We import toys and supply a large retail chain, which reopens our price every year. It has asked for a remote-control humanoid toy robot that walks, glides and fires rockets, at 50,000 a year.

1. Height 430 mm, to suit the shelf bay; no wider than 350 mm; no heavier than 1.5 kg.
2. On hard indoor floors it glides at 0.15 m/s or more, turns on the spot, and has a walking step in which the legs visibly swing. It stands on a 5° ramp.
3. Both arms rise forward to horizontal under power and stay up. A child will force them, and that must break nothing.
4. The head turns and the elbows bend by hand, and stay where they are put.
5. Four soft rockets, hidden until fired, leave one after another and fly about 1 m.
6. It responds to claps, hand gestures and an infrared handset (bought separately). It talks, and lights up at the head and shoulders.
7. It takes our stock 3.7 V, 1,000 mAh lithium cell, 25.5 × 10 × 42 mm with lead, and plays for 1 hour. Charging is by USB Micro-B. The cell is reached only with a tool, and the fixings must not get lost.
8. ISO 8124-1 applies. No rocket may fit the small-parts cylinder, and nothing small may come off under a 70 N pull. A foot must take 70 N in any direction.
9. White and blue, with one bright fist and one bright weapon hand. No paint: chipped paint brought returns last year.
10. Target cost is €17 ex works, without handset and box. We expect to be asked for less each year, so repeated parts are welcome.
11. The maker is a plastics moulder with a hand assembly line. Moulds with side slides are dear there and need a reason. The line has drivers for two screw sizes, and nobody adjusts or matches parts.

## Design

**What the brief comes down to**

Three things decide the design: how many motors €17 and one small cell can carry, how a 430 mm figure stays upright on moving legs, and what happens when a child bends it.

I plan on 1.2 kg. A sum over the limbs gives nearer 1.35 kg, with the centre of mass about 211 mm up and 4 mm ahead of the body's seam. The load cases are:

- 70 N on a foot, sideways and fore and aft
- an arm forced against its drive
- a jammed wheel

**Five motors, not seven**

| Choice | Option | Outcome |
|---|---|---|
| Walking | A motor at each hip | Seven motors at a 0.5 A limit draw 3.5 A, over the 3 A plugs; two more gearboxes |
| | One motor cranking both legs | Six draw 3.0 A, with nothing left for sound and lamps |
| | **Wheels in the feet, free hips** | Five draw 2.5 A; the feet's thrust swings the legs |
| Holding the arms up | Spur gears only | Current flows for as long as an arm is raised |
| | **Worm first stage** | Holds without current |
| Firing | A motor for each bay | A sixth motor |
| | **One camshaft across both bays** | One motor opens the covers, fires four times and shuts them |

All five are the same 130-size brushed motor, giving 1 mN m at 9,000 rpm.

**Feet that glide and legs that follow**

Each foot has four spur stages of 28:10, or 61.5:1. The 28 mm wheels turn at 146 rpm: π × 0.028 × 146 / 60 = 0.21 m/s. The axle gives 0.04 N m, or 0.04 / 0.014 = 2.9 N a foot. The 5° ramp needs 1.35 × 9.81 × sin 5° = 1.2 N in all, so one foot can climb it alone during a step. A jammed wheel stalls its motor at 0.5 A and 0.6 W, until the controller cuts it off.

Each leg swings ±10° on a shared hip shaft. A link 28 mm ahead of the pivots makes a parallelogram that keeps the sole flat. A rocker in the pelvis reaches into both legs, so one goes forward as the other goes back. Over 165 mm from hip to ankle, each foot moves 29 mm each way. Pulsing the feet in turn makes the walk; driving them in opposite directions turns the toy.

Idlers under the toes, 53 mm ahead of the seam, set the forward tipping angle: atan((53 − 4) / 211) = 13°. Backward, the weight passes the wheels at atan(32 / 211) = 8.6°, and the heels then catch it. Hard acceleration would lift the idlers at 9.81 × 32 / 211 = 1.5 m/s². The controller must therefore ramp over 0.3 s, which is 0.7 m/s².

**A foot pulled sideways**

70 N acting 8 mm above the floor has a lever of 212 mm to the hip: 14.8 N m. On the 7 mm shaft that is 14,800 / 33.7 = 440 MPa. A 6 mm shaft would see 700 MPa. Drawn C45 yields at about 565 MPa, so it carries the first and not the second. Fore and aft, the rocker takes 70 × 165 / 26.5 = 436 N, or 45 MPa; acetal yields at about 65.

**Arms that give way**

A straight arm held level needs about 0.07 N m: 45 g of forearm at 104 mm, and 98 g of upper arm and pod at no more than 30 mm. The gearbox is a single-start worm on 28 teeth, then 28:10 and 40:10, in all 314:1. At an efficiency of 0.4 it gives 0.001 × 314 × 0.4 = 0.126 N m, which I rate at 0.12. The worm's lead angle is 5.7°, so it should hold at ordinary plastic friction.

Since a worm can't be driven back, a spring-loaded face clutch sits between gearbox and arm. I estimate that it slips at 0.14 to 0.19 N m greased. Dry, it would be 0.28, with 41 MPa on the output gear's teeth, near the limit of moist PA6; if a dry trial hurts them, the clutch needs flatter ramps. The motor can reach 0.16 N m at its current limit, so the controller must cut it off at the end stop. The arm's 17 mm journal is trapped between the chest halves.

Elbows and neck turn against squeezed O-rings. The forearm needs only 0.02 N m to stay up.

**Rockets behind the chest**

Two bays hold two foam rockets each, 8 mm across and 62 mm long; the small-parts cylinder is 57.1 mm at its deepest and 31.7 mm across, and a rocket stands out of it even when it lies aslant. One turn of the camshaft takes 360 / 170 = 2.1 s. Cams release the rods that throw the covers open by 60°, then four snail cams draw back and drop their strikers 60° apart. Drawing one takes up to 7 N at a lever of at most 11 mm: 0.08 of the 0.12 N m available. Dry, it would be 12 N and 0.13 N m, within the 0.16 at the motor's current limit.

**Which way each shell splits**

Side slides are dear, so each limb parts where its bearings can be formed without them. Torso, head, pods and upper arms split front from back, so the round forms of neck, shoulders and elbows lie in the seam as halves. Legs, feet and forearms split left from right, so their cross bores point along the mould's opening. Slides remain for the pelvis frame, the worm's bore and a hole in each inner heel.

One screw boss locates each pair of main shells, another sits in a slot, and any others are clear. The halves then close without matching.

| Pieces | Material | Process and what it asks |
|---|---|---|
| Main shells, door, bay covers | White ABS, mostly 2 mm | Injection moulding; 1.5° draft outside |
| Trims, calf discs | Blue ABS | Injection moulding; separate, since paint is ruled out |
| Fist, blade | ABS, chromed | Injection moulding, plating |
| Cones, visor, sensor pane | Tinted PC | Injection moulding in polished moulds |
| Soles, gear covers, wheels, launchers, pelvis frame | Grey ABS | Injection moulding |
| Sensor hood | Black ABS | Injection moulding |
| Step gears, gearbox cases, links, rocker, strikers, cover rods, idlers, clutch disc and cap | Acetal | Injection moulding; gates off sliding faces |
| Pinions, worms, axle and output gears, cams, clutch dog | PA6 | Injection moulding |
| Tyres; rockets | TPE; foam | Moulding |
| Axles, gear pins, link pins at the hip | C10C | Cut from wire, pointed or headed, knurled or grooved, plated |
| Hip shaft | C45 | Drawn wire, pointed, knurled |
| Hexagon shafts | 11SMnPb30 | Sawn bar |
| Springs | Stainless 304 | Coiled |
| Five boards | FR4 | Reflowed |

One step gear serves all five drives, twelve to a toy, and one gearbox serves both shoulders and the camshaft. That is where €17 shapes the design most.

**Bought parts, power and leads**

Bought in are the motors, cell, 36 mm speaker, slide switch, leaf switch, O-rings, clips, dowels, cable ties, plugs and sockets, the cell's foam pad and screws. Screws are 2.6 and 2 mm, so two bits do.

The cell sits in a belly bay behind a door with two captive screws. Two feet at 0.4 A each would empty it in 1.0 / 0.8 = 1.25 h.

Motor leads run through the hips and down the legs, with slack at both pivots. Head leads pass through the hollow neck. Each kind of plug fits only its own kind of socket. In the chest, a black hood gives both infrared emitters and the receiver separate wells, so that light can't leak straight across.

**Order of assembly and service**

Gearboxes and soles come first, then feet, legs, arms and head. The front torso lies face down and takes the sensors, covers, camshaft, launchers, limbs, shoulder lamps, head and main board. The back closes with five screws; pods, cell and door follow. For service the pods come off first, then the back, with its switch lead still attached.

**Check against the brief**

| Need | Verdict |
|---|---|
| 430 mm tall; 350 mm wide | Met: 430, and 314 over the wing trims |
| 1.5 kg | Met on estimate, 1.2 to 1.35 kg; to be weighed |
| 0.15 m/s | Met by calculation, 0.21 |
| Turning, walking step | To be tested |
| 5° ramp | Doesn't tip, by calculation: 8.6° backward, 13° forward, about 10° with both arms up; whether the gears' drag keeps it from rolling is to be tested |
| Arms rise and stay | Torque met, 0.12 against 0.07 N m; holding and clutch to be tested, and so is forcing past the stops, which the clutch can't relieve |
| Head and elbows stay put | To be tested |
| Four rockets, 1 m | Four, one by one; distance to be tested |
| Claps, gestures, handset, speech, lights | Parts planned by function, but the boards are drawn bare, and their circuits must still be laid out; the controller's program is still to be written and tested |
| Stock cell, USB, tool access | Size and access met: a bay of 26.5 × 12.5 × 44 mm behind two captive screws. The buyer must say whether the cell gives 3 A and has a protection board and JST XH plug; the USB socket has its opening but isn't drawn yet |
| 1 hour | 1.25 h on feet alone; to be tested |
| Rockets not small parts | Met, 62 mm long against 57.1, and about 4 mm too long aslant |
| Rest of ISO 8124-1 | Not shown; rockets' energy, drops and edges to be tested |
| Nothing small off at 70 N | Missed by the stretched-on tyres, which fail by calculation; all else is to be tested, and the cemented trims and the rockets' foam, at 70 / 50 = 1.4 MPa, are the doubts |
| 70 N on a foot | Shaft holds, 440 against 565 MPa; pelvis frame, plastic shells and slots to be tested |
| No paint | Met: colours moulded in, bright hands plated |
| €17 | Not costed, and quotes must settle it; served by free hips, shared gears and a single gearbox design |
| Few slides, two bits, no adjusting | Two bits and no adjusting: met. Slides: missed at the heel holes, which nothing in the drive uses; they are the first saving: the model that follows still has both holes, and before moulds are cut they must be left out, which takes a slide from each inner foot's mould |

Three weak spots are still open. Play in hips and links lets the body pitch by about 1.4°, which leaves 8.6 − 1.4 = 7.2° against the ramp's 5°. The drives have no seals against dust; a run on a dusty floor must show whether the axles need them. With the left elbow straight and the arm down, the thumb can brush the thigh trim as the leg swings, so it must be made shallower.

**Tyres that pull off**

In the model that follows, a child could choke on a tyre: it is 28 mm across, fits the small-parts cylinder, and with a stretch of 2.7%, a section of 21 mm² and a modulus of about 5 MPa it grips its rim with only 2π × 5 × 0.027 × 21 = 18 N even at a friction of 1, against a pull of 70 N. Before release the tyres must be moulded on to their wheels in a TPE that bonds to ABS, which slows their moulding, and the bond must be pull-tested.

design.py (build123d, millimetres) builds the pieces and their assembly, and ends with product, the parts list, where each made piece names the folder of its shop programs. Its other words: bodies: what moves as one, the first standing still; joins: how the copies of a body hold; joints: a tree, each at 0 in the pose drawn; stops: copies that meet at the end of a range; loops: pins that close a linkage; couples: gears, screws, belts and cables; followers: pushed along until they touch; rolls: how it runs on the floor; springs: their two ends; cables: drawn only; order: each copy with the way it comes from, and how far; show: about six seconds of the product at work; along: threaded on before the wire is fixed; yearly: how many are made in a year; spec: the ratings, loads, sizes and flows of such a product; drives: what moves each axis; tools: tool points with their payload. Part 1 of 4:

FILE: design.py
"""6029, a remote-control toy robot 430 mm tall. It faces +y; its right, with the weapon, is +x."""

import math
from functools import cache, reduce
from itertools import accumulate
from typing import NamedTuple

from build123d import *


# ---------------------------------------------------------------- sizes: all mouldings
WALL = 2.0
THIN = 1.6  # wall of inner mouldings, trims and small shells
RIB = 1.2
DRAFT = math.tan(math.radians(1.5))  # outer walls
RIB_DRAFT = math.tan(math.radians(0.6))  # ribs, bosses and bores
END_DRAFT = math.tan(math.radians(2.5))  # the ends of round forms that lie in a parting
SHUT_DRAFT = math.tan(math.radians(3))  # the edges of openings in which cavity and core shut on each other
COVE, THIN_COVE = WALL / 2, THIN / 2  # radii of inside corners
LAND, SEAT = 5, 2.5  # the part of a through bore, and of a blind one, that has no draft
PLAY = 0.2  # between mouldings that move on each other
SNUG = 0.05  # a side, between pieces that only locate each other
CLEAR = 0.25  # a side, round screws and bosses that don't locate their shells
RUN = 0.1  # on the diameter, plastic that turns on steel
PRESS = 0.04  # on the diameter, steel in plastic
OVERRUN = 8  # how far a half's body is drawn past its parting before it is trimmed
SPIGOT = 1.2  # how far a screw boss enters its partner
PEG = 2.4  # pegs of the trims
ORING_CORD, ELBOW_GAP, NECK_GAP = 2, 1.6, 1.7  # friction rings are squeezed by 20% and 15%


class Screw(NamedTuple):
    """A self-tapping pan-head screw, with its holes and bosses."""
    d: float
    length: float
    head: float
    head_height: float
    pilot: float
    clearance: float
    recess: float
    boss: float
    head_boss: float
    floor: float


SHELL_SCREW = Screw(2.6, 8, 4.9, 2.16, 2.1, 2.9, 5.6, 5.2, 8.4, 2.0)
SMALL_SCREW = Screw(2.0, 6, 3.8, 1.66, 1.6, 2.3, 4.2, 4.2, 6.8, 1.6)

# ---------------------------------------------------------------- sizes: axes
HEIGHT = 430
NECK_Z, NECK_TURN = 357, 30
SHOULDER_Z, ARM_LIFT = 322, 90
ELBOW_X, ELBOW_Z, ARM_SPLAY = 105.5, 263, 7
ELBOW_BEND, ELBOW_RANGE = 55, 60
HIP_Z, ANKLE_Z, STRIDE = 220, 55, 10
HIP_Y, LINK_Y = -13, 15  # hip and ankle pivot behind the centre of mass and the leg link ahead of it, so that weight seats both
THIGH_X, FOOT_X, KNEE_JOG = 45, 50, (138, 126)  # the leg's seam, and where it steps out
ROCKER_Z, ROCKER_ARM, ROCKER_THICK = 193.5, 30, 3  # its arms cross the gaps beside the pelvis
ROCKER_BALL, ROCKER_POST, ROCKER_PIVOT, ROCKER_SWEEP = 10, 12, (8, 14), 11  # the pivot: across, long
AXLE_Y, WHEEL_D = -28, 28
AXLE_Z = WHEEL_D / 2
IDLER_Y, IDLER_D, IDLER_WIDTH = 53, 18, 12
CAM_Y, CAM_Z = 4, 301
BAY_X, BARREL_Z, BARREL_PITCH = 24.5, 321, 9.2
COVER_Y, COVER_Z, COVER_OPEN = 46, 338, 60

# ---------------------------------------------------------------- sizes: torso (x, z, and depth from the seam)
TORSO_TOP, BACK_DEPTH, CHEST_DEPTH, BELLY_DEPTH, PELVIS_X = 350, 40, 50, 37, 27.6
CHEST_RIM = [(62, TORSO_TOP), (66, 339), (67, 326), (67, 277), (63, 269), (48, 250), (40, 245), (24, 242)]
BACK_SIDES = [31, 29, 28, 26, 24, 20, 19, 20]
BACK_CROWN = [(52, 344, BACK_DEPTH), (56, 326, BACK_DEPTH), (52, 286, BACK_DEPTH), (22, 260, BACK_DEPTH)]
FRONT_SIDES = [34, 31, 30, 27, 25, 21, 20, 22]
FRONT_CROWN = [(46, 346, CHEST_DEPTH), (48, 308, CHEST_DEPTH), (18, 281, CHEST_DEPTH)]
PELVIS_RIM = [(PELVIS_X, 266), (PELVIS_X, 196)]
CROTCH_RIM = [(17.5, 226), (17.5, 179.5)]
COLLAR_X = 28
FLANK_RIM = [(60, 326), (72.3, 320), (72.3, 296), (70.5, 288), (60, 284)]
BLADE_PLATE = [(14, 308), (30, 311), (31, 326), (47, 326), (64, 284), (29, 268.5), (13.5, 294)]
WAIST_PLATE = [(0, 258), (28.5, 273.5), (32.5, 264.5), (12, 245)]
PISTONS = [((53, 62, 319, 343), 41.5), ((53.6, 61.4, 299, 324), 39.5)]  # x and z from and to, depth
BREAST_PLATE = [(24, 278), (24, 283), (50, 307), (62, 307), (61, 281), (44, 266)]
BACK_RELIEFS = [  # outline of the right one, height; the sculpting is drawn as bevelled panels
    ([(11.5, 340), (20, 340), (29, 333), (29.5, 312), (25, 312), (11.5, 331)], 1.2),
    ([(6, 324), (13, 333), (26, 313), (16, 308), (6, 317)], 2.2),
    ([(1, 305), (8, 312), (17, 298), (15, 296), (6, 296)], 2.2),
    ([(41, 340), (49, 340), (49, 330), (41, 330)], 1.2),
    ([(11.2, 293.5), (15.5, 295), (27.5, 274.5), (20.3, 272)], 2.8),
]
SPINE_RELIEFS = [  # right half of the outline, height
    ([(11.5, 343), (10.5, 332), (4, 321)], 1.8),
    ([(0, 325), (9, 320), (9, 311), (0, 306)], 2.4),
    ([(12, 295), (14, 289)], 1.6), ([(14, 288), (17, 283)], 1.6), ([(17, 282), (20, 276)], 1.6),
]
TORSO_SCREWS = [(42, 254), (-42, 254), (0, 184.5)]
EAR_X, EAR_Z, EAR_D = 62, 355, 7.6
SWITCH_Z, SWITCH_WINDOW, SWITCH_THROW, SWITCH_RECESS = 268, (10, 6), 4, (33, 13, 1.2)
SWITCH_BODY, SWITCH_KNOB, SWITCH_PITCH, SWITCH_TAG = (12.7, 6.7, 6.4), (4, 10), 4.7, 3  # the knob's width and height, and the solder tags
SWITCH_Y, SWITCH_EAR_X, SWITCH_EAR_THICK = -30.3, 9.5, 0.5  # its face, and the two screws that hold it in the back
CONE_X, CONE_SOLE = 43.5, -4.4
CONE_LUGS = [[(x - 2.3, -2.2), (x + 2.3, -2.2), (x + 2.3, 2.2), (x - 2.3, 2.2)] for x in (-12.2, 12.2)]
CONE_FOOT = [(7, 11.5), (11.5, 7), (11.5, -7), (7, -11.5)]
NECK_D, NECK_FOOT, NECK_FLANGE, NECK_LUG, NECK_RING_Z = 27, 347.3, 14.8, 17, 349
JOURNAL_D, JOURNAL_BORE, JOURNAL_X = 17, 10, (68.5, 72.9)
JOURNAL_FLANGE, JOURNAL_LUG, FLANGE_THICK, LUG_ANGLE = 10.5, 12.6, 3, 60
HIP_CABLE_Z, FRAME_BARREL = 230, 11
CELL, CELL_BAY, CELL_Z = (25.5, 10, 42), (26.5, 12.5, 44), 232.5  # a 102540 pouch with its protection board; the bay leaves it room to swell
CELL_FLOOR, CELL_PAD = BELLY_DEPTH - CELL_BAY[1], (20, 3.5, 30)  # the foam pad is squeezed to 2.5
CELL_SOCKET, CELL_SOCKET_AT, CELL_NOOK, XH_PITCH = (7.5, 10, 5.8), (-5, 22.5, 257.6), (10, 260.8), 2.5
DOOR, DOOR_Z, DOOR_SCREW_X = [(16, 26.5), (24, 13), (24, -13), (16, -27)], 236, 19.5
DOOR_SCREW, DOOR_CLIP = (12, 5), (1.9, 4.5, 0.5)  # the screw's length and its waist's; the clip, DIN 6799: groove, outside, thickness
SENSOR_Z, SENSOR_Y, SENSOR_BOARD, SENSOR_HOLES = 297, 38, (44, 26), (18.5, 3)
HOOD, EYE_Z, EMITTER_X, HOOD_DIVIDER, SENSOR_PANE = [(9, 8), (15.5, 0), (9, -8)], 302, 7.9, 4.5, (8.4, 9.2)
USB_Z, MICROPHONE = 288, (-12, 289)
BOARD_Y, BOARD_Z = 7, 260  # the main board lies in the chest, with its sockets toward the open back
MAIN_BOARD, BOARD_HOLES = [(15.5, 8), (15.5, 25), (52, 25), (52, 14), (22, -18), (22, -28)], [(33, 21.5), (19, -16), (-19, -16), (-33, 21.5)]
PLUGS = {  # x and z of the main board's sockets
    "home": (26, 282), "right lamp": (40, 282), "right shoulder": (47.3, 282), "right foot": (45.5, 275.5), "launcher": (26.5, 254.5),
    "head lamp": (-26, 282), "left lamp": (-40, 282), "left shoulder": (-47.3, 282), "left foot": (-45.5, 275.5), "speaker": (-26.5, 254.5),
    "cell": (-21.5, 264), "switch": (-5, 264), "sensors": (8.5, 264.5),
}
PLUG_PITCH = {name: 2 for name in PLUGS} | {"cell": XH_PITCH, "switch": 2.5, "speaker": 1.5, "home": 1.25}
SENSOR_PLUG, LAMP_PADS, CELL_VOLTS, LOGIC_VOLTS = (13.5, 288), (0, -3.8), 3.7, 3
LAMP_BOARD, LAMP_HOLES, BOARD_THICK = (23, 12), 8, 1.6

# ---------------------------------------------------------------- sizes: head (z, half width, depth)
HEAD_ROWS = [(NECK_Z, 22, 21), (365, 23.5, 25), (375, 25.2, 28), (390, 25.3, 29.5), (404, 24.5, 28.5), (413, 22, 25.5), (421, 17, 19.5), (426, 11, 12),
             (HEIGHT - 2.4, 5, 5)]
HEAD_SCREWS = [(14, 409), (-14, 409), (0, 362)]
HELMET_BAND = [(0, 392), (7, 394), (24, 406), (32, 408), (32, 365)]
GRILLE, GRILLE_Z, GRILLE_PITCH = [(13, 381.5), (19.5, 375), (13, 368.5)], 375, 2.8
HORN = [(19, 408), (20.3, 421), (21.3, 424), (24, 424), (25, 420), (23.5, 408)]
HEAD_EAR_Z, VISOR_Z = 394, 396
VISOR = [(0, 399), (17, 404), (18, 396), (11, 390), (0, 392)]
TIE_Y, TIE_DROP = 6, 3.3  # a tie holds the lamp's leads under a screw boss
SPEAKER_D, SPEAKER_Z, SPEAKER_SEAT, HEAD_LAMP_Y = 36, 387.5, 18, 18

# ---------------------------------------------------------------- sizes: pods (x, z at the seam; x, z at the face)
POD_BALL, POD_DEPTH, POD_CENTRE, FIN_STEP = 110, 32, (85, 346), 3.5  # the faces are parts of a sphere
FIN = [(64, 365, 68.8, 358.2), (67, 356, 69.6, 354), (68, 338, 70, 339), (73.5, 322.5, 75, 324), (85, 318.5, 85, 320), (92, 324, 90.5, 325),
       (88, 350, 86.8, 350), (97, 365, 96, 365.6), (106, 375, 104.5, 375), (103, 380.5, 102.3, 378.8), (95, 376.5, 94, 373.6), (79, 372, 79, 364.4)]
WING = [(78, 364, 80, 359), (96, 370.5, 96, 362), (112, 368.5, 112, 360.5), (131, 363, 130, 357), (135, 359, 134, 355.5), (149, 353.5, 147, 351.5),
        (155, 344, 152.5, 344),
        (147, 332, 146, 333.5), (132, 331, 131.5, 332.5), (120, 325, 119.5, 326.3), (114, 322, 113.7, 323.3), (92, 324.5, 92, 325.8), (78, 330, 80, 331)]
POD_MOUTH = [(60, 300), (132, 300), (128, 334), (60, 339)]
WING_TRIM = [(88.4, 350), (96.5, 363), (100, 361), (131, 358.3), (149, 353.5), (156.5, 344.5), (152, 340), (149.5, 342.3), (151.5, 345), (146.5, 350.6), (132.5, 355),
             (129, 352), (99.8, 354), (104.5, 339.5), (116, 335), (120, 327), (114, 323.5), (92.3, 326)]
FIN_EDGING = [(69.7, 351.3), (69.3, 358), (102, 379.5), (105, 375), (97, 365.5), (95, 370)]
WING_PEGS, FIN_PEGS, WING_RIVETS = [(122, 355.8), (99, 333)], [(74.5, 357.3), (84, 363.7)], [(107.5, 334.5), (110, 327.8)]
POD_SCREW, WING_SCREW = (95, 350.5), (145, 345)
POD_PEG, TONGUE, TONGUE_HALF = (114, 346), [(88, 338), (90, 354), (93, 356), (97, 356), (116, 352), (119.5, 347), (117, 337.6)], 2.5  # the pod hangs on a tongue of the arm

# ---------------------------------------------------------------- sizes: arms (across and up from the elbow)
ARM_X = 73.3  # the upper arm's inner face
ARM_RIM = [(-16, 11, 14), (17, 11, 14), (21, 14, 14), (22, 74, 14), (-14, 79, 14), (-21, 18, 14)]
ARM_CROWN = [(-13, 14, 19), (14, 14, 19), (15, 72, 19), (-10, 75, 19)]
ARM_PLATE, ARM_PLATE_TOP = [(-10, 43), (10, 43), (10, 13.5), (19.5, 13.5), (20, 66), (-10, 66)], 22
ARM_SCREW, KNUCKLE_SCREW, ARM_TOP_SCREW = (0.5, 23.5), (0, -6), (112, 330)
KNUCKLE_R, KNUCKLE = 13, {1: 13, -1: 9}  # half width on the right and on the left
FORK_LIP = 1  # the forearm's underside ends square this far ahead of the elbow's axis
TRUNNION_D, TRUNNION_LENGTH, ELBOW_LUG, ELBOW_LUG_HALF = 8, 4.5, (7.4, 11.5), 3
CLUTCH_X, CLUTCH_D, CLUTCH_HUB, CLUTCH_RAMP, CLUTCH_SPRING = 76.4, 15, 7, 35, (12, 1.1, 20, 29)  # spring: outside, wire, fitted, free
DOG_SIZE, DOG_THICK, SPRING_CAP = (20, 15.6), 3, (13, 8)  # the dog along and between its rails; the cap across and long
DOG_X, DOG_LIFT = CLUTCH_X + WALL, 1.4  # the dog's face, and how far it can give way
SPRING_SEAT_X = DOG_X + DOG_THICK + CLUTCH_SPRING[2]
# forearm rows: along it, underside, top, inner and outer width
FOREARM_ROWS = {
    -1: [(-10, -5, 4, 17, 17), (-6, -11, 8, 20, 20), (2, -16.5, 12, 23, 24), (18, -21.5, 20, 25.5, 28), (36, -21.5, 20, 25.5, 26), (48, -18.5, 17, 23, 20),
         (56, -15, 14.5, 20, 15)],
    1: [(-10, -5, 4, 19.5, 19.5), (-6, -11, 8, 20, 20), (2, -16, 12, 20.5, 20.5), (16, -19.5, 21.5, 20.5, 21), (36, -19.5, 21.5, 20, 21), (53, -18, 21, 19, 20.5)],
}
FOREARM_CORNER = {-1: (0.45, 0.75), 1: (0.45, 0.88)}  # the share of the inner and outer width that is rounded
FOREARM_SCREWS = {-1: [(22, 8), (24, -10)], 1: [(24, 9), (44, 3)]}
# fist and blade hang by a tang on a boss of the forearm: its place, the tang's underside and top, and each half's share of its width
WRIST_SCREW, TANG_SPAN, TANG_HALF = {-1: (38, 0), 1: (24, -10.5)}, {-1: (-4, 4), 1: (-15.7, -10.5)}, {-1: 3, 1: 4.5}
MUZZLE_RIM, MUZZLE_END = [(44, -10), (84, -10), (84, 14), (78, 19), (44, 19)], 92
GUARD_RIM = {  # along the arm, height, width
    -1: [(8, -12, 26), (11, -19.6, 27), (18, -21.1, 28), (33, -21.1, 26), (43, -8, 19), (42, 14, 19), (18, 18, 20), (8, 10, 21)],
    1: [(-2, -11, 30), (2, -15.4, 30), (13, -18.9, 30), (38, -19.1, 30), (44, -13, 30), (44, 19, 19), (18, 21, 27), (3, 11, 24)],
}
GUARD_CROWN = {-1: [(13, -11, 31), (30, -11, 30), (33, 8, 30), (18, 10, 31), (13, 5, 31)],
               1: [(2, -8, 32.5), (40, -8, 32.5), (38, 12, 32.5), (18, 17, 32.5), (6, 5, 32.5)]}
GUARD_FACET = {-1: ((-21.1, 14.5), (-14, 30)), 1: ((-19.1, 8.5), (-9.4, 31))}  # it carries the trim: height and width of its lower and upper edge
FOREARM_TRIM = {
    -1: [(15, 1.5), (20, 4.5), (29, 6), (22.5, 9), (17, 13), (13.5, 6.5)],
    1: [(15, 1.5), (25, 1.5), (30, 7.5), (35, 9.5), (40, 18), (39, 23.5), (3, 23.5), (8.5, 20.5), (3, 19), (2, 15.5), (5, 9.5), (12.5, 5)],
}
TRIM_KEY = (18, 5)
FIST_ROWS = [(56.6, -11, 11, 13, 9), (64, -13, 13, 15, 11), (78, -14.5, 14, 16, 12), (88, -14, 13.5, 15.5, 11), (93, -11.5, 11, 13, 7)]
FIST_SCREW, FINGER_PITCH = (70, -5), 6.4
BLADE_ROWS = [(53.6, -18, -10.6, 7.5), (64, -21, -10.6, 7.5), (78, -22, -10.6, 7), (92, -22, -11, 6), (104, -21.5, -13, 5), (109, -20, -15, 3.5)]
BLADE_RINGS, BLADE_SCREW = [66, 77, 88], (82.5, -16.3)  # the screw
MUZZLE_SCREW, KEEL_Y, KEEL_HALF = (70, -2), (57, 79), 3  # a keel on the blade rises into the muzzle, and is clamped there between two bosses

# ---------------------------------------------------------------- sizes: legs and feet (z, rear, front, inner and outer width from the seam)
THIGH_INNER, THIGH_OUTER, HEM_Z = 16.7, 26.2, 56
THIGH_ROWS = [(140, -25, 28, THIGH_INNER, 25), (162, -26.5, 30, THIGH_INNER, 25.6), (200, -28, 31, THIGH_INNER, 25.6), (217, -26.5, 30, THIGH_INNER, 23.5),
              (228, -22, 26, THIGH_INNER, 18), (234.5, -14, 18, THIGH_INNER, 11), (237.5, -6, 9, THIGH_INNER, 5)]
SHIN_ROWS = [(42, -35, 37, 34.5, 41.5), (HEM_Z, -35, 37, 33.5, 40.5), (78, -34, 36, 32, 38.3), (96, -32, 34, 30, 36), (110, -29, 31, 28, 30.5), (121, -25, 28, 26.5, 24)]
KNEE_Z, KNEE_Y, KNEE_X = (112, 149), (-23, 26), (24, 72.5)
HEM = [(8, 30), (8, 39), (22, HEM_Z - 0.9), (FOOT_X, HEM_Z + 0.6), (77.5, HEM_Z - 0.9), (86, 40), (86, 30)]  # its arch falls 3 degrees from the seam
HEM_LAND = 1.2  # the chamfer that blunts the edge of the inner wall
CALF_PLATES = [  # right half of the outline, height
    ([(0, 104), (10, 102), (14.5, 92), (9.5, 79.8), (0, 79.4)], 1.4), ([(0, 84), (10.2, 83), (11.5, 57.3), (0, 57)], 0.9), ([(0, 66), (5, 65.7), (7.5, 57.9), (0, 57.6)], 1.4),
]
CALF_STRIP = [(-6, 88.5), (-16, 88), (-17, 66), (-6, 65.5)]  # on the inner side only
CALF_RINGS, CALF_RING_Z = (12, 7.5), 115
LEG_SCREWS = [(-15, 207, 0), (-2, 157, 0), (-15, 103, -6), (25, 76, -6)]  # y, z, where the bosses meet
DISC_D, DISC_Z, DISC_SEAT, DISC_LEAN, DISC_FACE, DISC_PEGS = 42, 75.5, 39.2, 0.115, 47, (-11, 11)
THIGH_TRIM = [(71.3, 164), (71.3, 201), (75, 205.5), (88, 201), (90.5, 198), (92, 190), (89.5, 174), (89.5, 156), (75, 153), (75, 161)]
THIGH_TRIM_WINDOW = [(77.5, 189.5), (84.5, 188.5), (80.8, 168), (77.5, 171)]
THIGH_TRIM_PEGS = (171, 196)
HIP_SHAFT, HIP_PIN_D, HIP_COLLAR, HIP_CLIP = (7, 122), 6, (10, 1.8), (5, 11, 0.7)  # the clip, DIN 6799: groove, outside, thickness
PIN_D, ANKLE_PIN, LINK_PIN, IDLER_PIN, STOP_PAD = 4, 60, 18, (3, 40), 5
LINK_THICK, LINK_SECTION, ANKLE_CABLE_Y = 4, (10, 9), 1
FOOT_RIM = [(-52, 1.5, 24), (-51.5, 12, 23), (-43, 45, 23), (22, 46, 24), (50, 32, 24), (73, 21, 20), (78, 9, 21), (77, 1.5, 22)]
FOOT_CROWN = [(-35, 2.7, 43), (56, 2.7, 42.5), (-35, 8, 42.5), (56, 8, 42), (-31, 30, 38), (22, 31, 38), (56, 19, 36)]
ANKLE_RIM, ANKLE_HALF = [(-26, 36), (-26, 58), (-18, 66), (20, 66), (27, 58), (27, 36)], 22.5
FOOT_SCREWS = [(-31, 36.5, 0), (35, 26, -5)]
HEEL_HOLE = (11, 19.5, 5.5)
HEEL_GUSSET = [(-49.3, 17, 25), (-43, 42, 23.5), (-30, 42, 23.5), (-30, 17, 25), (-45, 24, 31.5), (-34, 24, 33), (-39, 38, 28)]  # four corners of its rim, then its crown
SOLE_Z, SOLE_RIBS = 4.5, (-8, 32)
SOLE = [(27, -44), (36, -34), (36, 40)]
SOLE_WINDOW = (-43.4, 38.5), (24, 31.5)  # its ends at the seam, and its half width at the heel and at the sides

# ---------------------------------------------------------------- sizes: drives
MODULE, SHIFT, BACKLASH = 0.5, 0.3, 0.1
PINION, WHEEL, OUTPUT = 10, 28, 40  # teeth
WHEEL_FACE, PINION_FACE, GEAR_STEP = 2.5, 4.5, 3.5
STAGE = MODULE * (PINION + WHEEL) / 2 + 0.05
LAST_STAGE = MODULE * (PINION + OUTPUT) / 2 + 0.05
WORM_D, WORM_LENGTH, WORM_LEAD = 5, 9, math.pi * MODULE
WORM_STAGE = MODULE * (WHEEL / 2 - SHIFT) + WORM_D / 2 + 0.05
GEAR_PIN, HEX, AXLE_D, AXLE_LENGTH = 2, 4, 3, 56
GEAR_BORE, HEX_BORE = GEAR_PIN - PRESS / 2, HEX - 2 * PRESS
MOTOR_D, MOTOR_FLATS, MOTOR_LENGTH, MOTOR_SHAFT = 20, 15, 25, 9.5  # a 130-size can
MOTOR_NOSE, MOTOR_TAIL, MOTOR_TAGS, MOTOR_EDGE = (6, 1.6), (10, 2), 7.5, 0.8
CASE_X, CASE_Y, CASE_Z = (-21.7, 20.8), (-11.2, 29.4), (-7.7, 10)  # the room in a worm gearbox
CASE_MOTOR_X, CASE_EAR_X, CASE_EAR_THICK, CASE_EARS = 3.5, 18, 2.6, (-16.5, 35)
CASE_SCREWS, CASE_PIN, OUTPUT_HUB = [(-15.5, -4.5), (17, 25.8)], (-6.4, 18), 7.4
SHOULDER_CASE_X, SHOULDER_SHAFT = {1: 53.6, -1: -50.1}, (44, 59)  # the shaft: from x, length
CAM_CASE_X = 1.75
GEAR_ROOM, GEAR_WALL, FOOT_PIN = 16.6, 3, 20  # in the foot
GEAR_COVER_SCREWS = [(-10, -15), (8, 26)]
TIE_POST, TIE_POST_TOP = (-7, 5), 34  # a tie holds the motor's leads to this post
WHEEL_X, WHEEL_WIDTH, RIM_D, TYRE_BORE = 20, 8, 23, 22.4  # the tyre is stretched on

# ---------------------------------------------------------------- sizes: launchers (y as in the robot, z from the barrels)
LAUNCHER_Y, LAUNCHER_HALF, LAUNCHER_PLATE, BARREL_R = (-35.5, 46.5), 15.2, 2.8, 5.6
ROCKET_D, ROCKET_LENGTH = 8, 62  # too long for the small-parts cylinder of ISO 8124-1, however it lies
ROCKET_Y, ROCKET_GRIP, ROCKET_FLIGHT = -10.3, 0.2, 120
SLIDER_WIDTH, SLIDER_THICK, LUG_WIDTH, STRIKER_WINGS = 7, 2.4, 3, (8.6, 9)  # the wings: across both, and their length
STRIKER_SKID, SKID_DROP = (5.6, 4, 1.2), ROCKET_D / 2 + 2 * PLAY  # across, long, thick; its top lies this far under the barrel's axis
LUG_SLOT = LUG_WIDTH + 0.8
SPRING_Y, STRIKER_SPRING = -29, (5.2, 0.4, 15.5, 28.5)  # outside, wire, fitted, free
CAM_LOW, CAM_DWELL, CAM_HIGH, CAM_THICK = 4, 7, 13, 3
CAM_HUB, CAM_ENDS, CAMSHAFT = 7, (-4.1, 4.9), 76  # the hubs' ends space the cams, between the gearbox and two ribs of the chest
FINGER_AT, FINGER_TIP = (-1.5, -7.8), 1.3  # the middle of its tip, from the cover's hinge, and the tip's radius
COVER_HALF, COVER_DROP, COVER_TRUNNION = 15.2, 25, 2.6
LAUNCHER_SCREWS = [(-4.6, -32.4), (4.6, -32.4)]
LAUNCHER_EAR, LAUNCHER_EAR_Y = (20.7, 10), (39, 41)  # x and z of the screws that hold it in the chest
HOME_SWITCH_Y, HOME_SWITCH_Z = -22, -9.4
STRIKER_TRAVEL = (CAM_DWELL - CAM_HIGH - 0.3, CAM_DWELL - CAM_LOW)
ROD_TRAVEL = (-0.3, CAM_HIGH - CAM_LOW)


# ================================================================ forms that the mouldings share
X, Y, Z = Vector(1, 0, 0), Vector(0, 1, 0), Vector(0, 0, 1)


def sin(degrees):
    return math.sin(math.radians(degrees))


def cos(degrees):
    return math.cos(math.radians(degrees))


def polar(r, degrees):
    return r * cos(degrees), r * sin(degrees)


def flipped(points):
    return [(-p[0], *p[1:]) for p in reversed(points)]


def both(points):
    """A whole outline from its right half."""
    return [*points, *(p for p in flipped(points) if p[0])]


def moved(points, du, dv):
    return [(p[0] + du, p[1] + dv, *p[2:]) for p in points]


def rect(u0, u1, v0, v1):
    return [(u0, v0), (u1, v0), (u1, v1), (u0, v1)]


def centred(u, v, width, height):
    return rect(u - width / 2, u + width / 2, v - height / 2, v + height / 2)


def inset(points, by):
    """An outline with each side moved inward."""
    ring = [Vector(*p[:2]) for p in points]
    way = math.copysign(1, sum(a.cross(b).Z for a, b in zip(ring, ring[1:] + ring[:1])))
    normals = [Z.cross(b - a).normalized() * way for a, b in zip(ring, ring[1:] + ring[:1])]
    return [tuple(p + (m + n) * (by / (1 + m.dot(n))))[:2] for p, m, n in zip(ring, normals[-1:] + normals, normals)]


def polyhedron(facets):
    return Solid(Shell([Face(Wire.make_polygon(corners)) for corners in facets])).fix()


def united(bodies):
    return bodies[0].fuse(*bodies[1:]) if len(bodies) > 1 else bodies[0]


def convex(planes):
    """The solid behind all planes, each a normal and its distance from the origin."""
    facets = []
    for normal, far in planes:
        frame = Plane(normal * far, z_dir=normal)
        ring = [frame.from_local_coords(p) for p in rect(-900, 900, -900, 900)]
        for other, limit in planes:
            if other is not normal:
                out, kept = [other.dot(p) - limit for p in ring], []
                for a, b, p, q in zip(ring, ring[1:] + ring[:1], out, out[1:] + out[:1]):
                    kept += [a] * (p < 1e-7) + ([a + (b - a) * (p / (p - q))] if min(p, q) < -1e-7 and max(p, q) > 1e-7 else [])
                ring = kept
        if len(ring) > 2:
            facets.append(ring)
    return polyhedron(facets)


def evened(rows, count):
    """Rows at even steps, on curves that pass through the given ones and never overshoot them."""
    steps = [math.hypot(b[0] - a[0], max(abs(v - u) for u, v in zip(a[1:4], b[1:4]))) for a, b in zip(rows, rows[1:])]
    rates = [[(v - u) / h for u, v in zip(a, b)] for a, b, h in zip(rows, rows[1:], steps)]
    slopes = [rates[0], *([2 * p * q / (p + q) if p * q > 0 else 0 for p, q in zip(a, b)] for a, b in zip(rates, rates[1:])), rates[-1]]
    starts, out = [0, *accumulate(steps)], []
    for i in range(count):
        s = i * starts[-1] / (count - 1)
        k = max(j for j in range(len(steps)) if starts[j] <= s)
        t, h = (s - starts[k]) / steps[k], steps[k]
        out.append([(1 + 2 * t) * (1 - t) ** 2 * a + t * (1 - t) ** 2 * h * p + t * t * (3 - 2 * t) * b + t * t * (t - 1) * h * q
                    for a, b, p, q in zip(rows[k], rows[k + 1], slopes[k], slopes[k + 1])])
    return out


def turned(profile, origin, axis, toward, angle=360):
    """A profile of (radius, distance along the axis), revolved from the side toward."""
    origin = Vector(origin)
    return Solid.revolve(Face(Wire.make_polygon([origin + toward * r + axis * s for r, s in profile])), angle, Axis(origin, axis))


def coned(profile, true_at):
    """The profile of a round form with draft on its flat ends; its sizes hold at the radius true_at."""
    ring, way = list(profile), math.copysign(END_DRAFT, sum(r0 * s1 - r1 * s0 for (r0, s0), (r1, s1) in zip(profile, profile[1:] + profile[:1])))
    for k, (r1, s1) in enumerate(profile):
        r0, s0 = profile[k - 1]
        if s0 == s1:
            ring[k - 1], ring[k] = ((r, s1 + way * math.copysign(1, r1 - r0) * (r - true_at)) for r in (r0, r1))
    return ring


class Half:
    """One side of a parting plane: u and v lie in the plane, and h rises along the way that the mould's cavity draws off.
    A form given a wall is the room inside that form; a negative wall grows it."""

    def __init__(self, origin, u, v, pull):
        self.origin, self.u, self.v, self.pull = Vector(origin), u, v, pull

    def at(self, u, v, h=0.0):
        return self.origin + self.u * u + self.v * v + self.pull * h

    def opposite(self):
        return Half(self.origin, self.u, self.v, -self.pull)

    def swapped(self):
        return Half(self.origin, self.v, self.u, self.pull)

    def height(self, point):
        return (point - self.origin).dot(self.pull)

    def depth(self, body, u, v):
        """How high a body stands at this place."""
        return max(self.height(p) for p, _ in body.find_intersection_points(Axis(self.at(u, v), self.pull)))

    def tiers(self, *levels):
        """A solid through outlines whose sides run parallel, each with its h."""
        rings = [[self.at(*p[:2], h) for p in outline] for outline, h in levels]
        sides = [[low[k - 1], low[k], high[k], high[k - 1]] for low, high in zip(rings, rings[1:]) for k in range(len(low))]
        return polyhedron([rings[0], rings[-1], *sides])

    def pad(self, outline, h0, h1, slope=DRAFT):
        """The outline at h0, narrowing toward h1."""
        return self.tiers((outline, h0), (inset(outline, slope * abs(h1 - h0)), h1))

    def rounded(self, body, r, h):
        """A body with all edges rounded but those at h."""
        return body.fillet(r, [edge for edge in body.edges() if abs(self.height(edge.center()) - h) > 0.01])

    def tub(self, outline, h0, h1, r, slope=RIB_DRAFT):
        """A pad that is rounded away from h0."""
        return self.rounded(self.pad(outline, h0, h1, slope), r, h0)

    def rib(self, outline, tip, root):
        return self.pad(outline, tip, root, -RIB_DRAFT)

    def web(self, outline, tip, floor):
        """A rib that meets a flat floor in a cove."""
        with BuildPart() as part:
            add(self.rib(outline, tip, floor + 1))
            add(self.pad(inset(outline, -2 * COVE), floor, floor + 2, 0))
            fillet(part.edges(Select.NEW), COVE)
        return part.part

    def relief(self, outline, face, height):
        """A low bevelled panel on a flat face."""
        return self.tiers((inset(outline, -0.33), face - 1.5), (inset(outline, -0.3), face - 0.5), (inset(outline, 0.6 * height), face + height))

    def plinth(self, outline, top, bevel, wall=0.0, base=-OVERRUN):
        """A drafted block with a bevelled top; the outline is that at the parting."""
        shoulder = top - bevel - 0.4 * wall
        return self.tiers(*((inset(outline, wall + DRAFT * min(h, shoulder) + 0.8 * max(h - shoulder, 0)), h) for h in (base - wall, shoulder, top - wall)))

    def post(self, u, v, d, h0, h1, slope=-RIB_DRAFT):
        """Round, d across at h0; it widens toward h1 unless a slope is given."""
        plane = Plane(self.at(u, v, h0), x_dir=self.u * cos(37) + self.v * sin(37), z_dir=self.pull * (h1 - h0))
        return Solid.make_cone(d / 2, d / 2 - slope * abs(h1 - h0), abs(h1 - h0), plane) if slope else Solid.make_cylinder(d / 2, abs(h1 - h0), plane)

    def hole(self, u, v, d, h0, h1):
        return self.post(u, v, d, h0, h1, 0)

    def turned(self, u, v, profile):
        """Round about the mould's way, from a profile of (radius, h)."""
        return turned([(0, profile[0][1]), *profile, (0, profile[-1][1])], self.at(u, v), self.pull, self.u * cos(37) + self.v * sin(37))

    def bearing(self, u, v, d, h0, h1):
        """A long bore, cored from both ends: it is d across in the middle."""
        middle, flare = (h0 + h1) / 2, d / 2 + RIB_DRAFT * (h1 - h0 - LAND) / 2
        return self.turned(u, v, [(flare + 0.3, h0 - 0.1), (flare, h0 + 0.3), (d / 2, middle - LAND / 2), (d / 2, middle + LAND / 2), (flare, h1 - 0.3),
                                  (flare + 0.3, h1 + 0.1)])

    def socket(self, u, v, d, mouth, end, floor, step=0.0):
        """A blind bore with a lead-in. It is d across as far as end, where it may step down, and is cored on with draft to its floor."""
        r, end = d / 2, min(end, floor - 0.5)
        flare = r + RIB_DRAFT * max(end - mouth - SEAT, 0)
        seat = [(flare + 0.35, mouth - 0.1), (flare, mouth + 0.4), *[(r, end - SEAT)] * (end - mouth > SEAT + 0.5), (r, end)]
        return self.turned(u, v, [*seat, *[(r - step, end)] * (step > 0), (r - step - RIB_DRAFT * (floor - end), floor)])

    def slot(self, a, b, d, h0, h1, slope=0.0):
        """Round-ended, from centre a to centre b."""
        def ring(r, h):
            p, q = self.at(*a, h), self.at(*b, h)
            along = (q - p).normalized() * r
            side = self.pull.cross(along)
            return Wire([Edge.make_line(p + side, q + side), Edge.make_three_point_arc(q + side, q + along, q - side), Edge.make_line(q - side, p - side),
                         Edge.make_three_point_arc(p - side, p - along, p + side)])
        if slope:
            return Solid.make_loft([ring(d / 2, h0), ring(d / 2 - slope * abs(h1 - h0), h1)], ruled=True)
        return Solid.extrude(Face(ring(d / 2, h0)), self.pull * (h1 - h0))

    def barrel(self, u, v, along, profile, true_at=None):
        """Round about a line that lies in the parting and passes through u, v."""
        return turned(coned(profile, true_at) if true_at else profile, self.at(u, v), along, -self.pull)

    def rod(self, u, v, along, d, s0, s1):
        return self.barrel(u, v, along, rect(0, d / 2, s0, s1))

    def block(self, rim, crown, wall=0.0, r=2.5, flat=None, cove=0.0):
        """A faceted block with blended edges: r outside, cove in its room.
        Its drafted sides rise from the rim's corners (u, v, h) to their h, and facets lead on to the crown's points."""
        points = [self.at(*inset(rim, DRAFT * h)[k], h) for k, corner in enumerate(rim) for h in (-2 * OVERRUN, corner[2])] + [self.at(*p) for p in crown]
        blend, planes = cove if wall else r, []
        for facet in ConvexPolyhedron(points, align=None, mode=Mode.PRIVATE).faces().sort_by(SortBy.AREA, reverse=True):
            if all(facet.normal_at().dot(normal) < cos(2) for normal, _ in planes):
                planes.append((facet.normal_at(), facet.normal_at().dot(facet.center()) - wall - blend))
        core = convex(planes + [(flat.pull, flat.pull.dot(flat.origin) - wall - blend)] if flat else planes)
        return core.offset_3d([], blend, kind=Kind.ARC) if blend else core

    def limb(self, rows, wall=0.0, open_start=False, count=12):
        """A flowing body along v through rows (v, u0, u1, h, rise, run): rise and run are the sizes of its rounded corners, along h and along u."""
        rows, inner = evened(rows, count), []
        for k, row in enumerate(rows):
            a, b = rows[max(k - 1, 0)], rows[min(k + 1, count - 1)]
            growth = [way * (b[i] - a[i]) / (b[0] - a[0]) for i, way in ((1, -1), (2, 1), (3, 1))]
            mean = sum(growth) / 3
            shift = wall * (-1 if open_start else 1) if k == 0 else -wall if k == count - 1 else wall * mean / math.hypot(1, mean)
            low, high, top = (wall * math.hypot(1, g) - g * shift for g in growth)
            inner.append((row[0] + shift, row[1] + low, row[2] - high, row[3] - top, max(row[4] - top, 0.8), max(row[5] - (low + high) / 2, 0.8)))
        sections = []
        for k, (v, u0, u1, h, rise, run) in enumerate(inner):
            lean, run = DRAFT * (1 - 2 * k / (count - 1)), min(run, (u1 - u0) / 2 - DRAFT * h - 0.4)
            side = [(0, -OVERRUN - wall), (0, h - rise), (0, h - 0.45 * rise), (0.45 * run, h), (run, h)]
            left, right = ([self.at(u + way * (du + DRAFT * z), v + lean * z, z) for du, z in side] for u, way in ((u0, 1), (u1, -1)))
            sections.append(Wire([Edge.make_line(*left[:2]), Edge.make_bezier(*left[1:]), Edge.make_line(left[-1], right[-1]), Edge.make_bezier(*right[:0:-1]),
                                  Edge.make_line(right[1], right[0]), Edge.make_line(right[0], left[0])]))
        return Solid.make_loft(sections)

    def coved(self, room, r, axis, *ends, above=-OVERRUN):
        """A room with a cove round its first (0) or last (-1) end along the axis."""
        faces = room.faces().sort_by(axis)
        return room.fillet(r, [edge for end in ends for edge in faces[end].edges() if self.height(edge.center()) > above])

    def roll(self, rows, top, wall=0.0):
        """Sides that roll over from an outline at the parting to a smaller one at the top; rows are (u, v) of both."""
        def level(t):
            share = 0.3 * t + 0.7 * t * t * (t > 0)
            return Wire.make_polygon([self.at(*p, t * top) for p in inset([(u + (p - u) * share, v + (q - v) * share) for u, v, p, q in rows], wall)])
        return Solid.make_loft([level(t) for t in (-0.1 - wall / 50, 0.25, 0.6, 1 + wall / 50)])

    def beyond(self):
        return self.pad(rect(-500, 500, -500, 500), 0, -200, 0)

    def head_boss(self, u, v, meet=SPIGOT, screw=SHELL_SCREW):
        """The boss that a screw's head bears in. It meets its partner at h = meet, in a socket that locates the two shells."""
        return self.post(u, v, screw.head_boss, meet - SPIGOT, 60)

    def head_holes(self, u, v, meet=SPIGOT, screw=SHELL_SCREW, play=SNUG, toward=None):
        """The socket for the partner's boss, the screw's hole and its head's recess. A socket that points toward a place is a slot, with its play along it only."""
        mouth, seat, hole = meet - SPIGOT, meet + screw.floor, max(screw.clearance / 2, screw.d / 2 + play)
        bore = [(hole, meet), (hole, seat), (screw.recess / 2, seat), (screw.recess / 2 + 60 * RIB_DRAFT, seat + 60)]
        if toward:
            way, d = (Vector(toward) - (u, v)).normalized() * play, screw.boss + 2 * SNUG
            ends = (u - way.X, v - way.Y), (u + way.X, v + way.Y)
            return self.turned(u, v, bore).fuse(self.slot(*ends, d + 0.6, mouth - 0.1, mouth + 0.4, 0.6), self.slot(*ends, d, mouth + 0.4, meet))
        socket = screw.boss / 2 + play
        return self.turned(u, v, [(socket + 0.3, mouth - 0.1), (socket, mouth + 0.4), (socket, meet), *bore])

    def boss(self, u, v, tip=-SPIGOT, screw=SHELL_SCREW):
        """The boss that a screw cuts its thread in."""
        return self.post(u, v, screw.boss, tip, 60)

    def pilot(self, room, u, v, tip=-SPIGOT, screw=SHELL_SCREW):
        """Its pilot hole with a lead-in, cored down to the wall."""
        return self.socket(u, v, screw.pilot, tip, tip + 4, min(self.depth(room, u, v) - 0.2, tip + 10 * screw.pilot))

    def tie(self, u, v, du, dv, width):
        """A web from a boss to the wall beside it."""
        return self.slot((u, v), (u + du, v + dv), width, 0.1, 60, -RIB_DRAFT)

    def screw_at(self, u, v, seat):
        """The place of a screw that is driven from this side."""
        return Plane(self.at(u, v, seat), x_dir=self.u, z_dir=self.pull).location


def located(places):
    """How the bosses at these places fit their sockets: the first locates the shells, the last turns them into line by a slot, and the others are clear."""
    return [{}, *[{"play": CLEAR}] * (len(places) - 2), {"play": CLEAR, "toward": places[0][:2]}]


def shell(skin, room, inside, beyond):
    """A half shell: the skin less its room, with the bosses and ribs that stand in the room, trimmed at the parting."""
    with BuildPart() as part:
        add(skin)
        add(room.cut(*inside) if inside else room, mode=Mode.SUBTRACT)
        add(beyond, mode=Mode.SUBTRACT)
        for feature in inside:
            if (proud := feature & beyond) and proud.volume > 0.01:
                add(proud)
    return part.part


ORIGIN = Vector(0, 0, 0)
BACK, FRONT = Half(ORIGIN, X, Z, -Y), Half(ORIGIN, X, Z, Y)
UP, DOWN = Half(ORIGIN, X, Y, Z), Half(ORIGIN, X, Y, -Z)
ELBOW = Vector(ELBOW_X, 0, ELBOW_Z)
ELBOW_AXIS, ARM_UP = Vector(cos(ARM_SPLAY), 0, sin(ARM_SPLAY)), Vector(-sin(ARM_SPLAY), 0, cos(ARM_SPLAY))
# Forearms, fist and blade are drawn pointing along +y from the elbow, with +x to the outside; feet about their own seam.
OUTER, INNER = Half(ORIGIN, Y, Z, X), Half(ORIGIN, Y, Z, -X)


# ================================================================ torso
def sides(outline, heights):
    return both([(*p, h) for p, h in zip(outline, heights)])


def cell_pocket(wall=0.0):
    """The cell's bay in the belly, with a nook above it for its plug"""
    x, z, (nook, top) = CELL_BAY[0] / 2, CELL_BAY[2] / 2, CELL_NOOK
    outline = both([(nook, top), (nook, CELL_Z + z), (x, CELL_Z + z), (x, CELL_Z - z)])
    with BuildPart() as part:
        add(FRONT.tub(inset(outline, -wall - DRAFT * (60 - CELL_FLOOR + wall)), 60, CELL_FLOOR - wall, COVE, DRAFT))
        if wall:  # its walls meet the belly in a cove
            add(FRONT.pad(inset(outline, -wall - 2 * COVE), BELLY_DEPTH - wall, 61, 0))
            fillet(part.edges(Select.NEW), COVE)
    return part.part


def switch_recess(wall=0.0):
    width, height, depth = SWITCH_RECESS
    return BACK.pad(inset(centred(0, SWITCH_Z, width, height), -wall), BACK_DEPTH - depth - wall, 60, -DRAFT)


@cache
def torso_body(half, wall=0.0):
    if half is BACK:
        bodies = [
            half.block(sides(CHEST_RIM, BACK_SIDES), both(BACK_CROWN), wall, 4, cove=COVE),
            half.block(sides(PELVIS_RIM, (28, 25)), both([(25, 262, 33), (24, 222, 31), (24, 199, 27.5)]), wall, 2, cove=COVE),
            half.block(sides(CROTCH_RIM, (29, 27)), both([(15.5, 222, 33), (15.5, 187, 33)]), wall, 2, cove=COVE),
            half.block([(14.5, 254, 35), (14.5, 221, 33), (0, 214, 33.5), (-14.5, 221, 33), (-14.5, 254, 35)], [(0, 251, 41), (0, 220, 37.5)], wall, 2, cove=COVE),
            half.plinth(both(WAIST_PLATE), BACK_DEPTH + 2, 2.5, wall, 16),
            half.plinth(both([(26.8, 252), (26.8, 220)]), 32.8, 1.5, wall, 18),
        ]
        for way in (list, flipped):
            bodies += [half.plinth(way(BLADE_PLATE), BACK_DEPTH + 4.5, 3, wall, 18),
                       *(half.plinth(way(rect(*outline)), top, 1.5, wall, 22 + k) for k, (outline, top) in enumerate(PISTONS))]
    else:
        bodies = [
            half.block(sides(CHEST_RIM, FRONT_SIDES), both(FRONT_CROWN), wall, 4, cove=COVE),
            half.block(sides(PELVIS_RIM, (33, 27)), both([(25, 264, BELLY_DEPTH), (25, 207, BELLY_DEPTH)]), wall, 2, cove=COVE),
            half.block(sides(CROTCH_RIM, (30, 26)), both([(13, 203.5, 38.5), (7, 188, 35)]), wall, 2, cove=COVE),
            *(half.block([(*p, 40) for p in way(BREAST_PLATE)], [(*p, 44) for p in inset(way(BREAST_PLATE), 40 * DRAFT + 3.2)], wall, 0, cove=COVE)
              for way in (list, flipped)),
        ]
    bodies.append(half.block(sides([(COLLAR_X, NECK_Z - 0.3), (COLLAR_X, TORSO_TOP - 4 + wall)], (16, 16)),
                             both([(21, NECK_Z - 1.5, 22), (21, TORSO_TOP - 3 + wall, 22)]), wall, 2, cove=COVE))
    for way in (list, flipped):
        flank = [(x, min(z, 308) if wall else z, 1 if x > 60 else 20) for x, z in FLANK_RIM]
        bodies.append(half.block(way(flank), way([(65, 292, 15), (65, 307 if wall else 318, 15)]), wall, 2, cove=COVE))
    body = reduce(lambda body, more: body.fuse(more), bodies)
    return body - (cell_pocket(wall) if half is FRONT else switch_recess(wall))


def journal_sector(profile, start, end, side=1):
    """Part of a ring about the shoulder's axis; the angles run from +y toward +z."""
    return turned(profile, (0, 0, SHOULDER_Z), X * side, Vector(0, *polar(1, start if side > 0 else end)), end - start)


def frame_seat():
    """It holds the pelvis frame's barrels snugly at its ends, and widens toward the seam."""
    r, flare, ends = FRAME_BARREL / 2 + SNUG, LINK_Y * SHUT_DRAFT, (-PELVIS_X - 1, PELVIS_X + 1)
    way = [(HIP_Y, -r), (0, -r - flare), (LINK_Y, -r), (LINK_Y, r), (0, r + flare), (HIP_Y, r)]
    return OUTER.pad(moved(way, 0, HIP_Z), *ends, 0).fuse(*(OUTER.hole(y, HIP_Z, 2 * r, *ends) for y in (HIP_Y, LINK_Y)))


def cone_seat():
    """It holds the cone's foot by its corners, and widens toward the seam, under the lugs."""
    outline = inset(both(CONE_FOOT), -0.15)
    x, y = outline[1]
    return both([*outline[:2], (x + y * SHUT_DRAFT, 0), *outline[2:4]])


def rocker_notch():
    """The way of the rocker's arms through the sides of the crotch; it widens toward the seam."""
    return BACK.pad(centred(0, ROCKER_Z, 2 * CROTCH_RIM[0][0], ROCKER_THICK + 2 * PLAY), ROCKER_SWEEP - HIP_Y, -1, -SHUT_DRAFT)


def torso_notches():
    """Openings on the seam: neck, cones, shoulder bearings with their stops, and the ways to the legs."""
    notches = [
        BACK.rod(0, 0, Z, NECK_D + 2 * PLAY, NECK_FOOT - 1, NECK_Z + 1),
        frame_seat(),
        BACK.rod(0, HIP_CABLE_Z, X, 5, -PELVIS_X - 1, PELVIS_X + 1),
    ]
    for side in (1, -1):
        notches += [
            UP.pad(moved(cone_seat(), side * CONE_X, 0), TORSO_TOP - 4, TORSO_TOP + 1, 0),
            BACK.barrel(0, SHOULDER_Z, X * side, [(0, 62), (JOURNAL_FLANGE + 0.3, 62), (JOURNAL_FLANGE + 0.3, JOURNAL_X[0]), (JOURNAL_D / 2 + PLAY, JOURNAL_X[0]),
                                                  (JOURNAL_D / 2 + PLAY, 74), (0, 74)], JOURNAL_LUG),
            *(journal_sector(coned(rect(9, JOURNAL_LUG + 0.3, 62.5, JOURNAL_X[0] - 0.1), JOURNAL_LUG), seam - LUG_ANGLE - 2, seam + ARM_LIFT, side) for seam in (90, 270)),
        ]
    return notches


def torso_fittings(half, ear):
    """What stands on the outside of both shells: shoulder bearings and screw ears."""
    for side in (1, -1):
        yield half.barrel(0, SHOULDER_Z, X * side, [(0, 65.5), (14.5, 65.5), (14.5, JOURNAL_X[1] - 1.2), (13.3, JOURNAL_X[1]), (0, JOURNAL_X[1])], JOURNAL_D / 2)
        yield half.post(side * EAR_X, EAR_Z, EAR_D, -1, ear, DRAFT)
        yield half.pad(centred(side * (EAR_X - 1.5), TORSO_TOP + 1.5, 3, 5), -1, ear - 0.5)


def neck_stop(half):
    return half.rib(rect(-3, 0, NECK_FOOT - 2.5, TORSO_TOP), NECK_FLANGE + 0.4, 60)


def rocker_cradle(half):
    """A web across the crotch that holds the foot of the rocker's post; the front one reaches over the seam to meet it."""
    z = ROCKER_Z + 3.9
    web = half.rib(centred(0, z, 33, WALL), -HIP_Y, 60) if half is BACK else half.rib(centred(0, z, 2 * ROCKER_POST, WALL), HIP_Y + PLAY, 60)
    return web - UP.hole(0, HIP_Y, ROCKER_POST + 2 * RUN, z - 3, z + 3)

def case_ears():
    """Where the three gearboxes are screwed to the chest: x, z and the height of the boss's tip."""
    return [(x, z - ear, y + CASE_EAR_X) for x, y, z in ((SHOULDER_CASE_X[1], 0, SHOULDER_Z), (SHOULDER_CASE_X[-1], 0, SHOULDER_Z), (CAM_CASE_X, CAM_Y, CAM_Z))
            for ear in CASE_EARS]


def launcher_ears():
    return [(bay + way * LAUNCHER_EAR[0], BARREL_Z + LAUNCHER_EAR[1]) for bay in (BAY_X, -BAY_X) for way in (1, -1)]


def tail_guide(x, way):
    """A rib above or below a launcher's tail, with a lead-in."""
    face, tip = BARREL_Z + way * (LAUNCHER_PLATE + 0.15), -LAUNCHER_Y[0] - 4.5
    return BACK.tiers(*((rect(x - wide, x + wide, face + way * gap, face + way * thick), h)
                        for wide, gap, thick, h in ((2.5, 1, THIN, tip), (2.52, 0, THIN + 0.02, tip + 2), (2.8, -0.3, THIN + 0.3, 60))))


def switch_window():
    return BACK.rib(centred(0, SWITCH_Z, *SWITCH_WINDOW), -SWITCH_Y - 0.5, BACK_DEPTH + 3)


def chest_windows():
    """For the bay covers, the cell's socket, the sensors and the charging plug."""
    bays = [FRONT.pad(rect(x - COVER_HALF - 0.3, x + COVER_HALF + 0.3, COVER_Z - COVER_DROP - 0.4, COVER_Z + 4.3), CHEST_DEPTH - WALL - 0.05, 56, -DRAFT)
            for x in (-BAY_X, BAY_X)]
    socket = FRONT.rib(inset(centred(*CELL_SOCKET_AT[::2], *CELL_SOCKET[::2]), -SNUG), CELL_FLOOR - WALL - 0.5, CELL_FLOOR + COVE + 0.2)
    return [*bays, socket, *(FRONT.rib(outline, CHEST_DEPTH - 3, 56) for outline in (inset(moved(both(HOOD), 0, EYE_Z), 1.8), centred(0, USB_Z, 12, 9)))]


def make_torso_back():
    room = torso_body(BACK, WALL)
    reliefs = [BACK.relief(way(outline), BACK_DEPTH, height) for outline, height in BACK_RELIEFS for way in (list, flipped)]
    reliefs += [BACK.relief(both(outline), BACK_DEPTH, height) for outline, height in SPINE_RELIEFS]
    reliefs += [BACK.relief(both([(6, 216), (12, 193.5)]), 33, 2.2), BACK.relief(both([(15, 192), (15, 189)]), 33, 1),
                BACK.relief(both([(3.6, 213.5), (7.2, 201)]), 35.2, 0.7)]
    for way in (list, flipped):
        reliefs += [BACK.relief(way(moved([(21, 291), (48, 305), (50, 301), (23, 287)], 2.6 * k, -5.4 * k)), BACK_DEPTH + 4.5, 0.8) for k in range(3)]  # slats
        reliefs += [BACK.relief(way(centred(57.5, z, 3, 1.8)), top, 0.6) for z, top in ((337, 41.5), (327, 41.5), (317, 39.5), (314, 39.5), (311, 39.5))]
        reliefs.append(BACK.relief(way(rect(12.9, 14.7, 193, 221)), 33, 0.8))
    reliefs += [BACK.post(side * x, z, d, *span, 0.6) for side in (1, -1) for x, z, d, span in ((19.5, 237, 6, (32, 34.4)), (23.5, 353, 5.6, (18, 21.5)))]  # mock rivets
    skin = torso_body(BACK).fuse(*reliefs, *torso_fittings(BACK, 4))
    switch = both([(SWITCH_EAR_X, SWITCH_Z)])
    inside = [neck_stop(BACK), rocker_cradle(BACK), *(BACK.head_boss(x, z) for x, z in TORSO_SCREWS),
              *(BACK.tie(x, z, math.copysign(2.2, x), -3.4, 5.6) for x, z in TORSO_SCREWS[:2]),
              *(BACK.boss(x, z, -SWITCH_Y, SMALL_SCREW) for x, z in switch), BACK.rib(inset(centred(0, SWITCH_Z, *SWITCH_WINDOW), -RIB), 0.1 - SWITCH_Y, 60)]
    for x in (-BAY_X, BAY_X):  # slots for the launchers' tails
        inside += [tail_guide(x + dx, way) for dx in (-11, 11) for way in (1, -1)]
        inside += [BACK.rib(centred(x + dx, BARREL_Z, RIB, 2 * LAUNCHER_PLATE + 1), -LAUNCHER_Y[0] + 0.1, 60) for dx in (-11, 11)]
    with BuildPart() as part:
        add(shell(skin, room, inside, BACK.beyond()))
        add([*torso_notches(), rocker_notch()], mode=Mode.SUBTRACT)
        add([BACK.head_holes(*at, **fit) for at, fit in zip(TORSO_SCREWS, located(TORSO_SCREWS))], mode=Mode.SUBTRACT)
        add([BACK.pilot(room, x, z, -SWITCH_Y, SMALL_SCREW) for x, z in switch], mode=Mode.SUBTRACT)
        for x in (-EAR_X, EAR_X):
            add([BACK.hole(x, EAR_Z, SHELL_SCREW.clearance, -1, 5), BACK.post(x, EAR_Z, 5.2, SHELL_SCREW.floor, 5)], mode=Mode.SUBTRACT)
        add(switch_window(), mode=Mode.SUBTRACT)
    return part.part


def make_torso_front():
    """Chest with two rocket bays, sensor window and charging hole; belly with the cell's bay"""
    room = torso_body(FRONT, WALL)
    skin = torso_body(FRONT).fuse(*torso_fittings(FRONT, 8.5), FRONT.relief(both([(6.5, 343), (6.5, 320), (0, 313)]), CHEST_DEPTH, 2),
                                  *(FRONT.relief(way(moved([(33, 282), (51, 298), (52.5, 295.5), (34.5, 279.5)], 2.6 * k, -3.4 * k)), 44, 0.8) for k in (0, 1)
                                    for way in (list, flipped)))
    small = [*((x, SENSOR_Z + z, SENSOR_Y + BOARD_THICK) for x, z in both([SENSOR_HOLES])), *((x, BOARD_Z + z, BOARD_Y) for x, z in BOARD_HOLES),
             *((x, z, LAUNCHER_EAR_Y[1]) for x, z in launcher_ears())]  # bosses for both boards and the launchers
    cheeks = [x + way * (COVER_HALF + 0.3 + 0.9) for x in (-BAY_X, BAY_X) for way in (1, -1)]
    inside = [neck_stop(FRONT), rocker_cradle(FRONT), *(FRONT.boss(x, z) for x, z in TORSO_SCREWS), FRONT.tie(*TORSO_SCREWS[2], 0, -3, 3.8),
              *(FRONT.boss(*ear) for ear in case_ears()), FRONT.rib(centred(CAM_CASE_X, CELL_NOOK[1] + WALL + 1, 4.2, 3), CELL_FLOOR - WALL + 0.1, 60),
              *(FRONT.boss(*at, SMALL_SCREW) for at in small),
              *(FRONT.boss(x, DOOR_Z, BELLY_DEPTH + WALL - DOOR_SCREW[0] - 0.5) for x in (-DOOR_SCREW_X, DOOR_SCREW_X)),
              *(FRONT.rib(rect(x - 0.9, x + 0.9, BARREL_Z - 7, TORSO_TOP), COVER_Y - 1.5, 60) for x in cheeks),
              *(FRONT.rib(centred(way * (BAY_X + BARREL_PITCH + 0.3 + RIB / 2) + end, CAM_Z, RIB, 8), CAM_Y - 3, 60) for way, end in zip((-1, 1), CAM_ENDS))]
    with BuildPart() as part:
        add(shell(skin, room, inside, FRONT.beyond()))
        add(torso_notches(), mode=Mode.SUBTRACT)
        add([*(FRONT.pilot(room, x, z) for x, z in TORSO_SCREWS), *(FRONT.pilot(room, *ear) for ear in case_ears())], mode=Mode.SUBTRACT)
        add([FRONT.pilot(room, *at, SMALL_SCREW) for at in small], mode=Mode.SUBTRACT)
        add([FRONT.hole(x, z, SHELL_SCREW.pilot, -1, 60) for side in (1, -1) for x, z in ((side * EAR_X, EAR_Z), (side * DOOR_SCREW_X, DOOR_Z))], mode=Mode.SUBTRACT)
        add([FRONT.post(x, DOOR_Z, DOOR_CLIP[1] + 0.3, BELLY_DEPTH - 0.7, 60) for x in (-DOOR_SCREW_X, DOOR_SCREW_X)], mode=Mode.SUBTRACT)
        # the cheeks of each bay seat the cover's trunnion and the launcher's side tab
        for x in cheeks:
            add(OUTER.slot((COVER_Y - 5, COVER_Z), (COVER_Y, COVER_Z), COVER_TRUNNION + 0.3, x - 1.2, x + 1.2), mode=Mode.SUBTRACT)
            add(FRONT.pad(centred(x, BARREL_Z, 2.4, 2 * LAUNCHER_PLATE + 0.3), 40, LAUNCHER_Y[1], 0), mode=Mode.SUBTRACT)
        add(chest_windows(), mode=Mode.SUBTRACT)
        add(FRONT.hole(*MICROPHONE, 1.6, CHEST_DEPTH - 3, 60), mode=Mode.SUBTRACT)
    return part.part
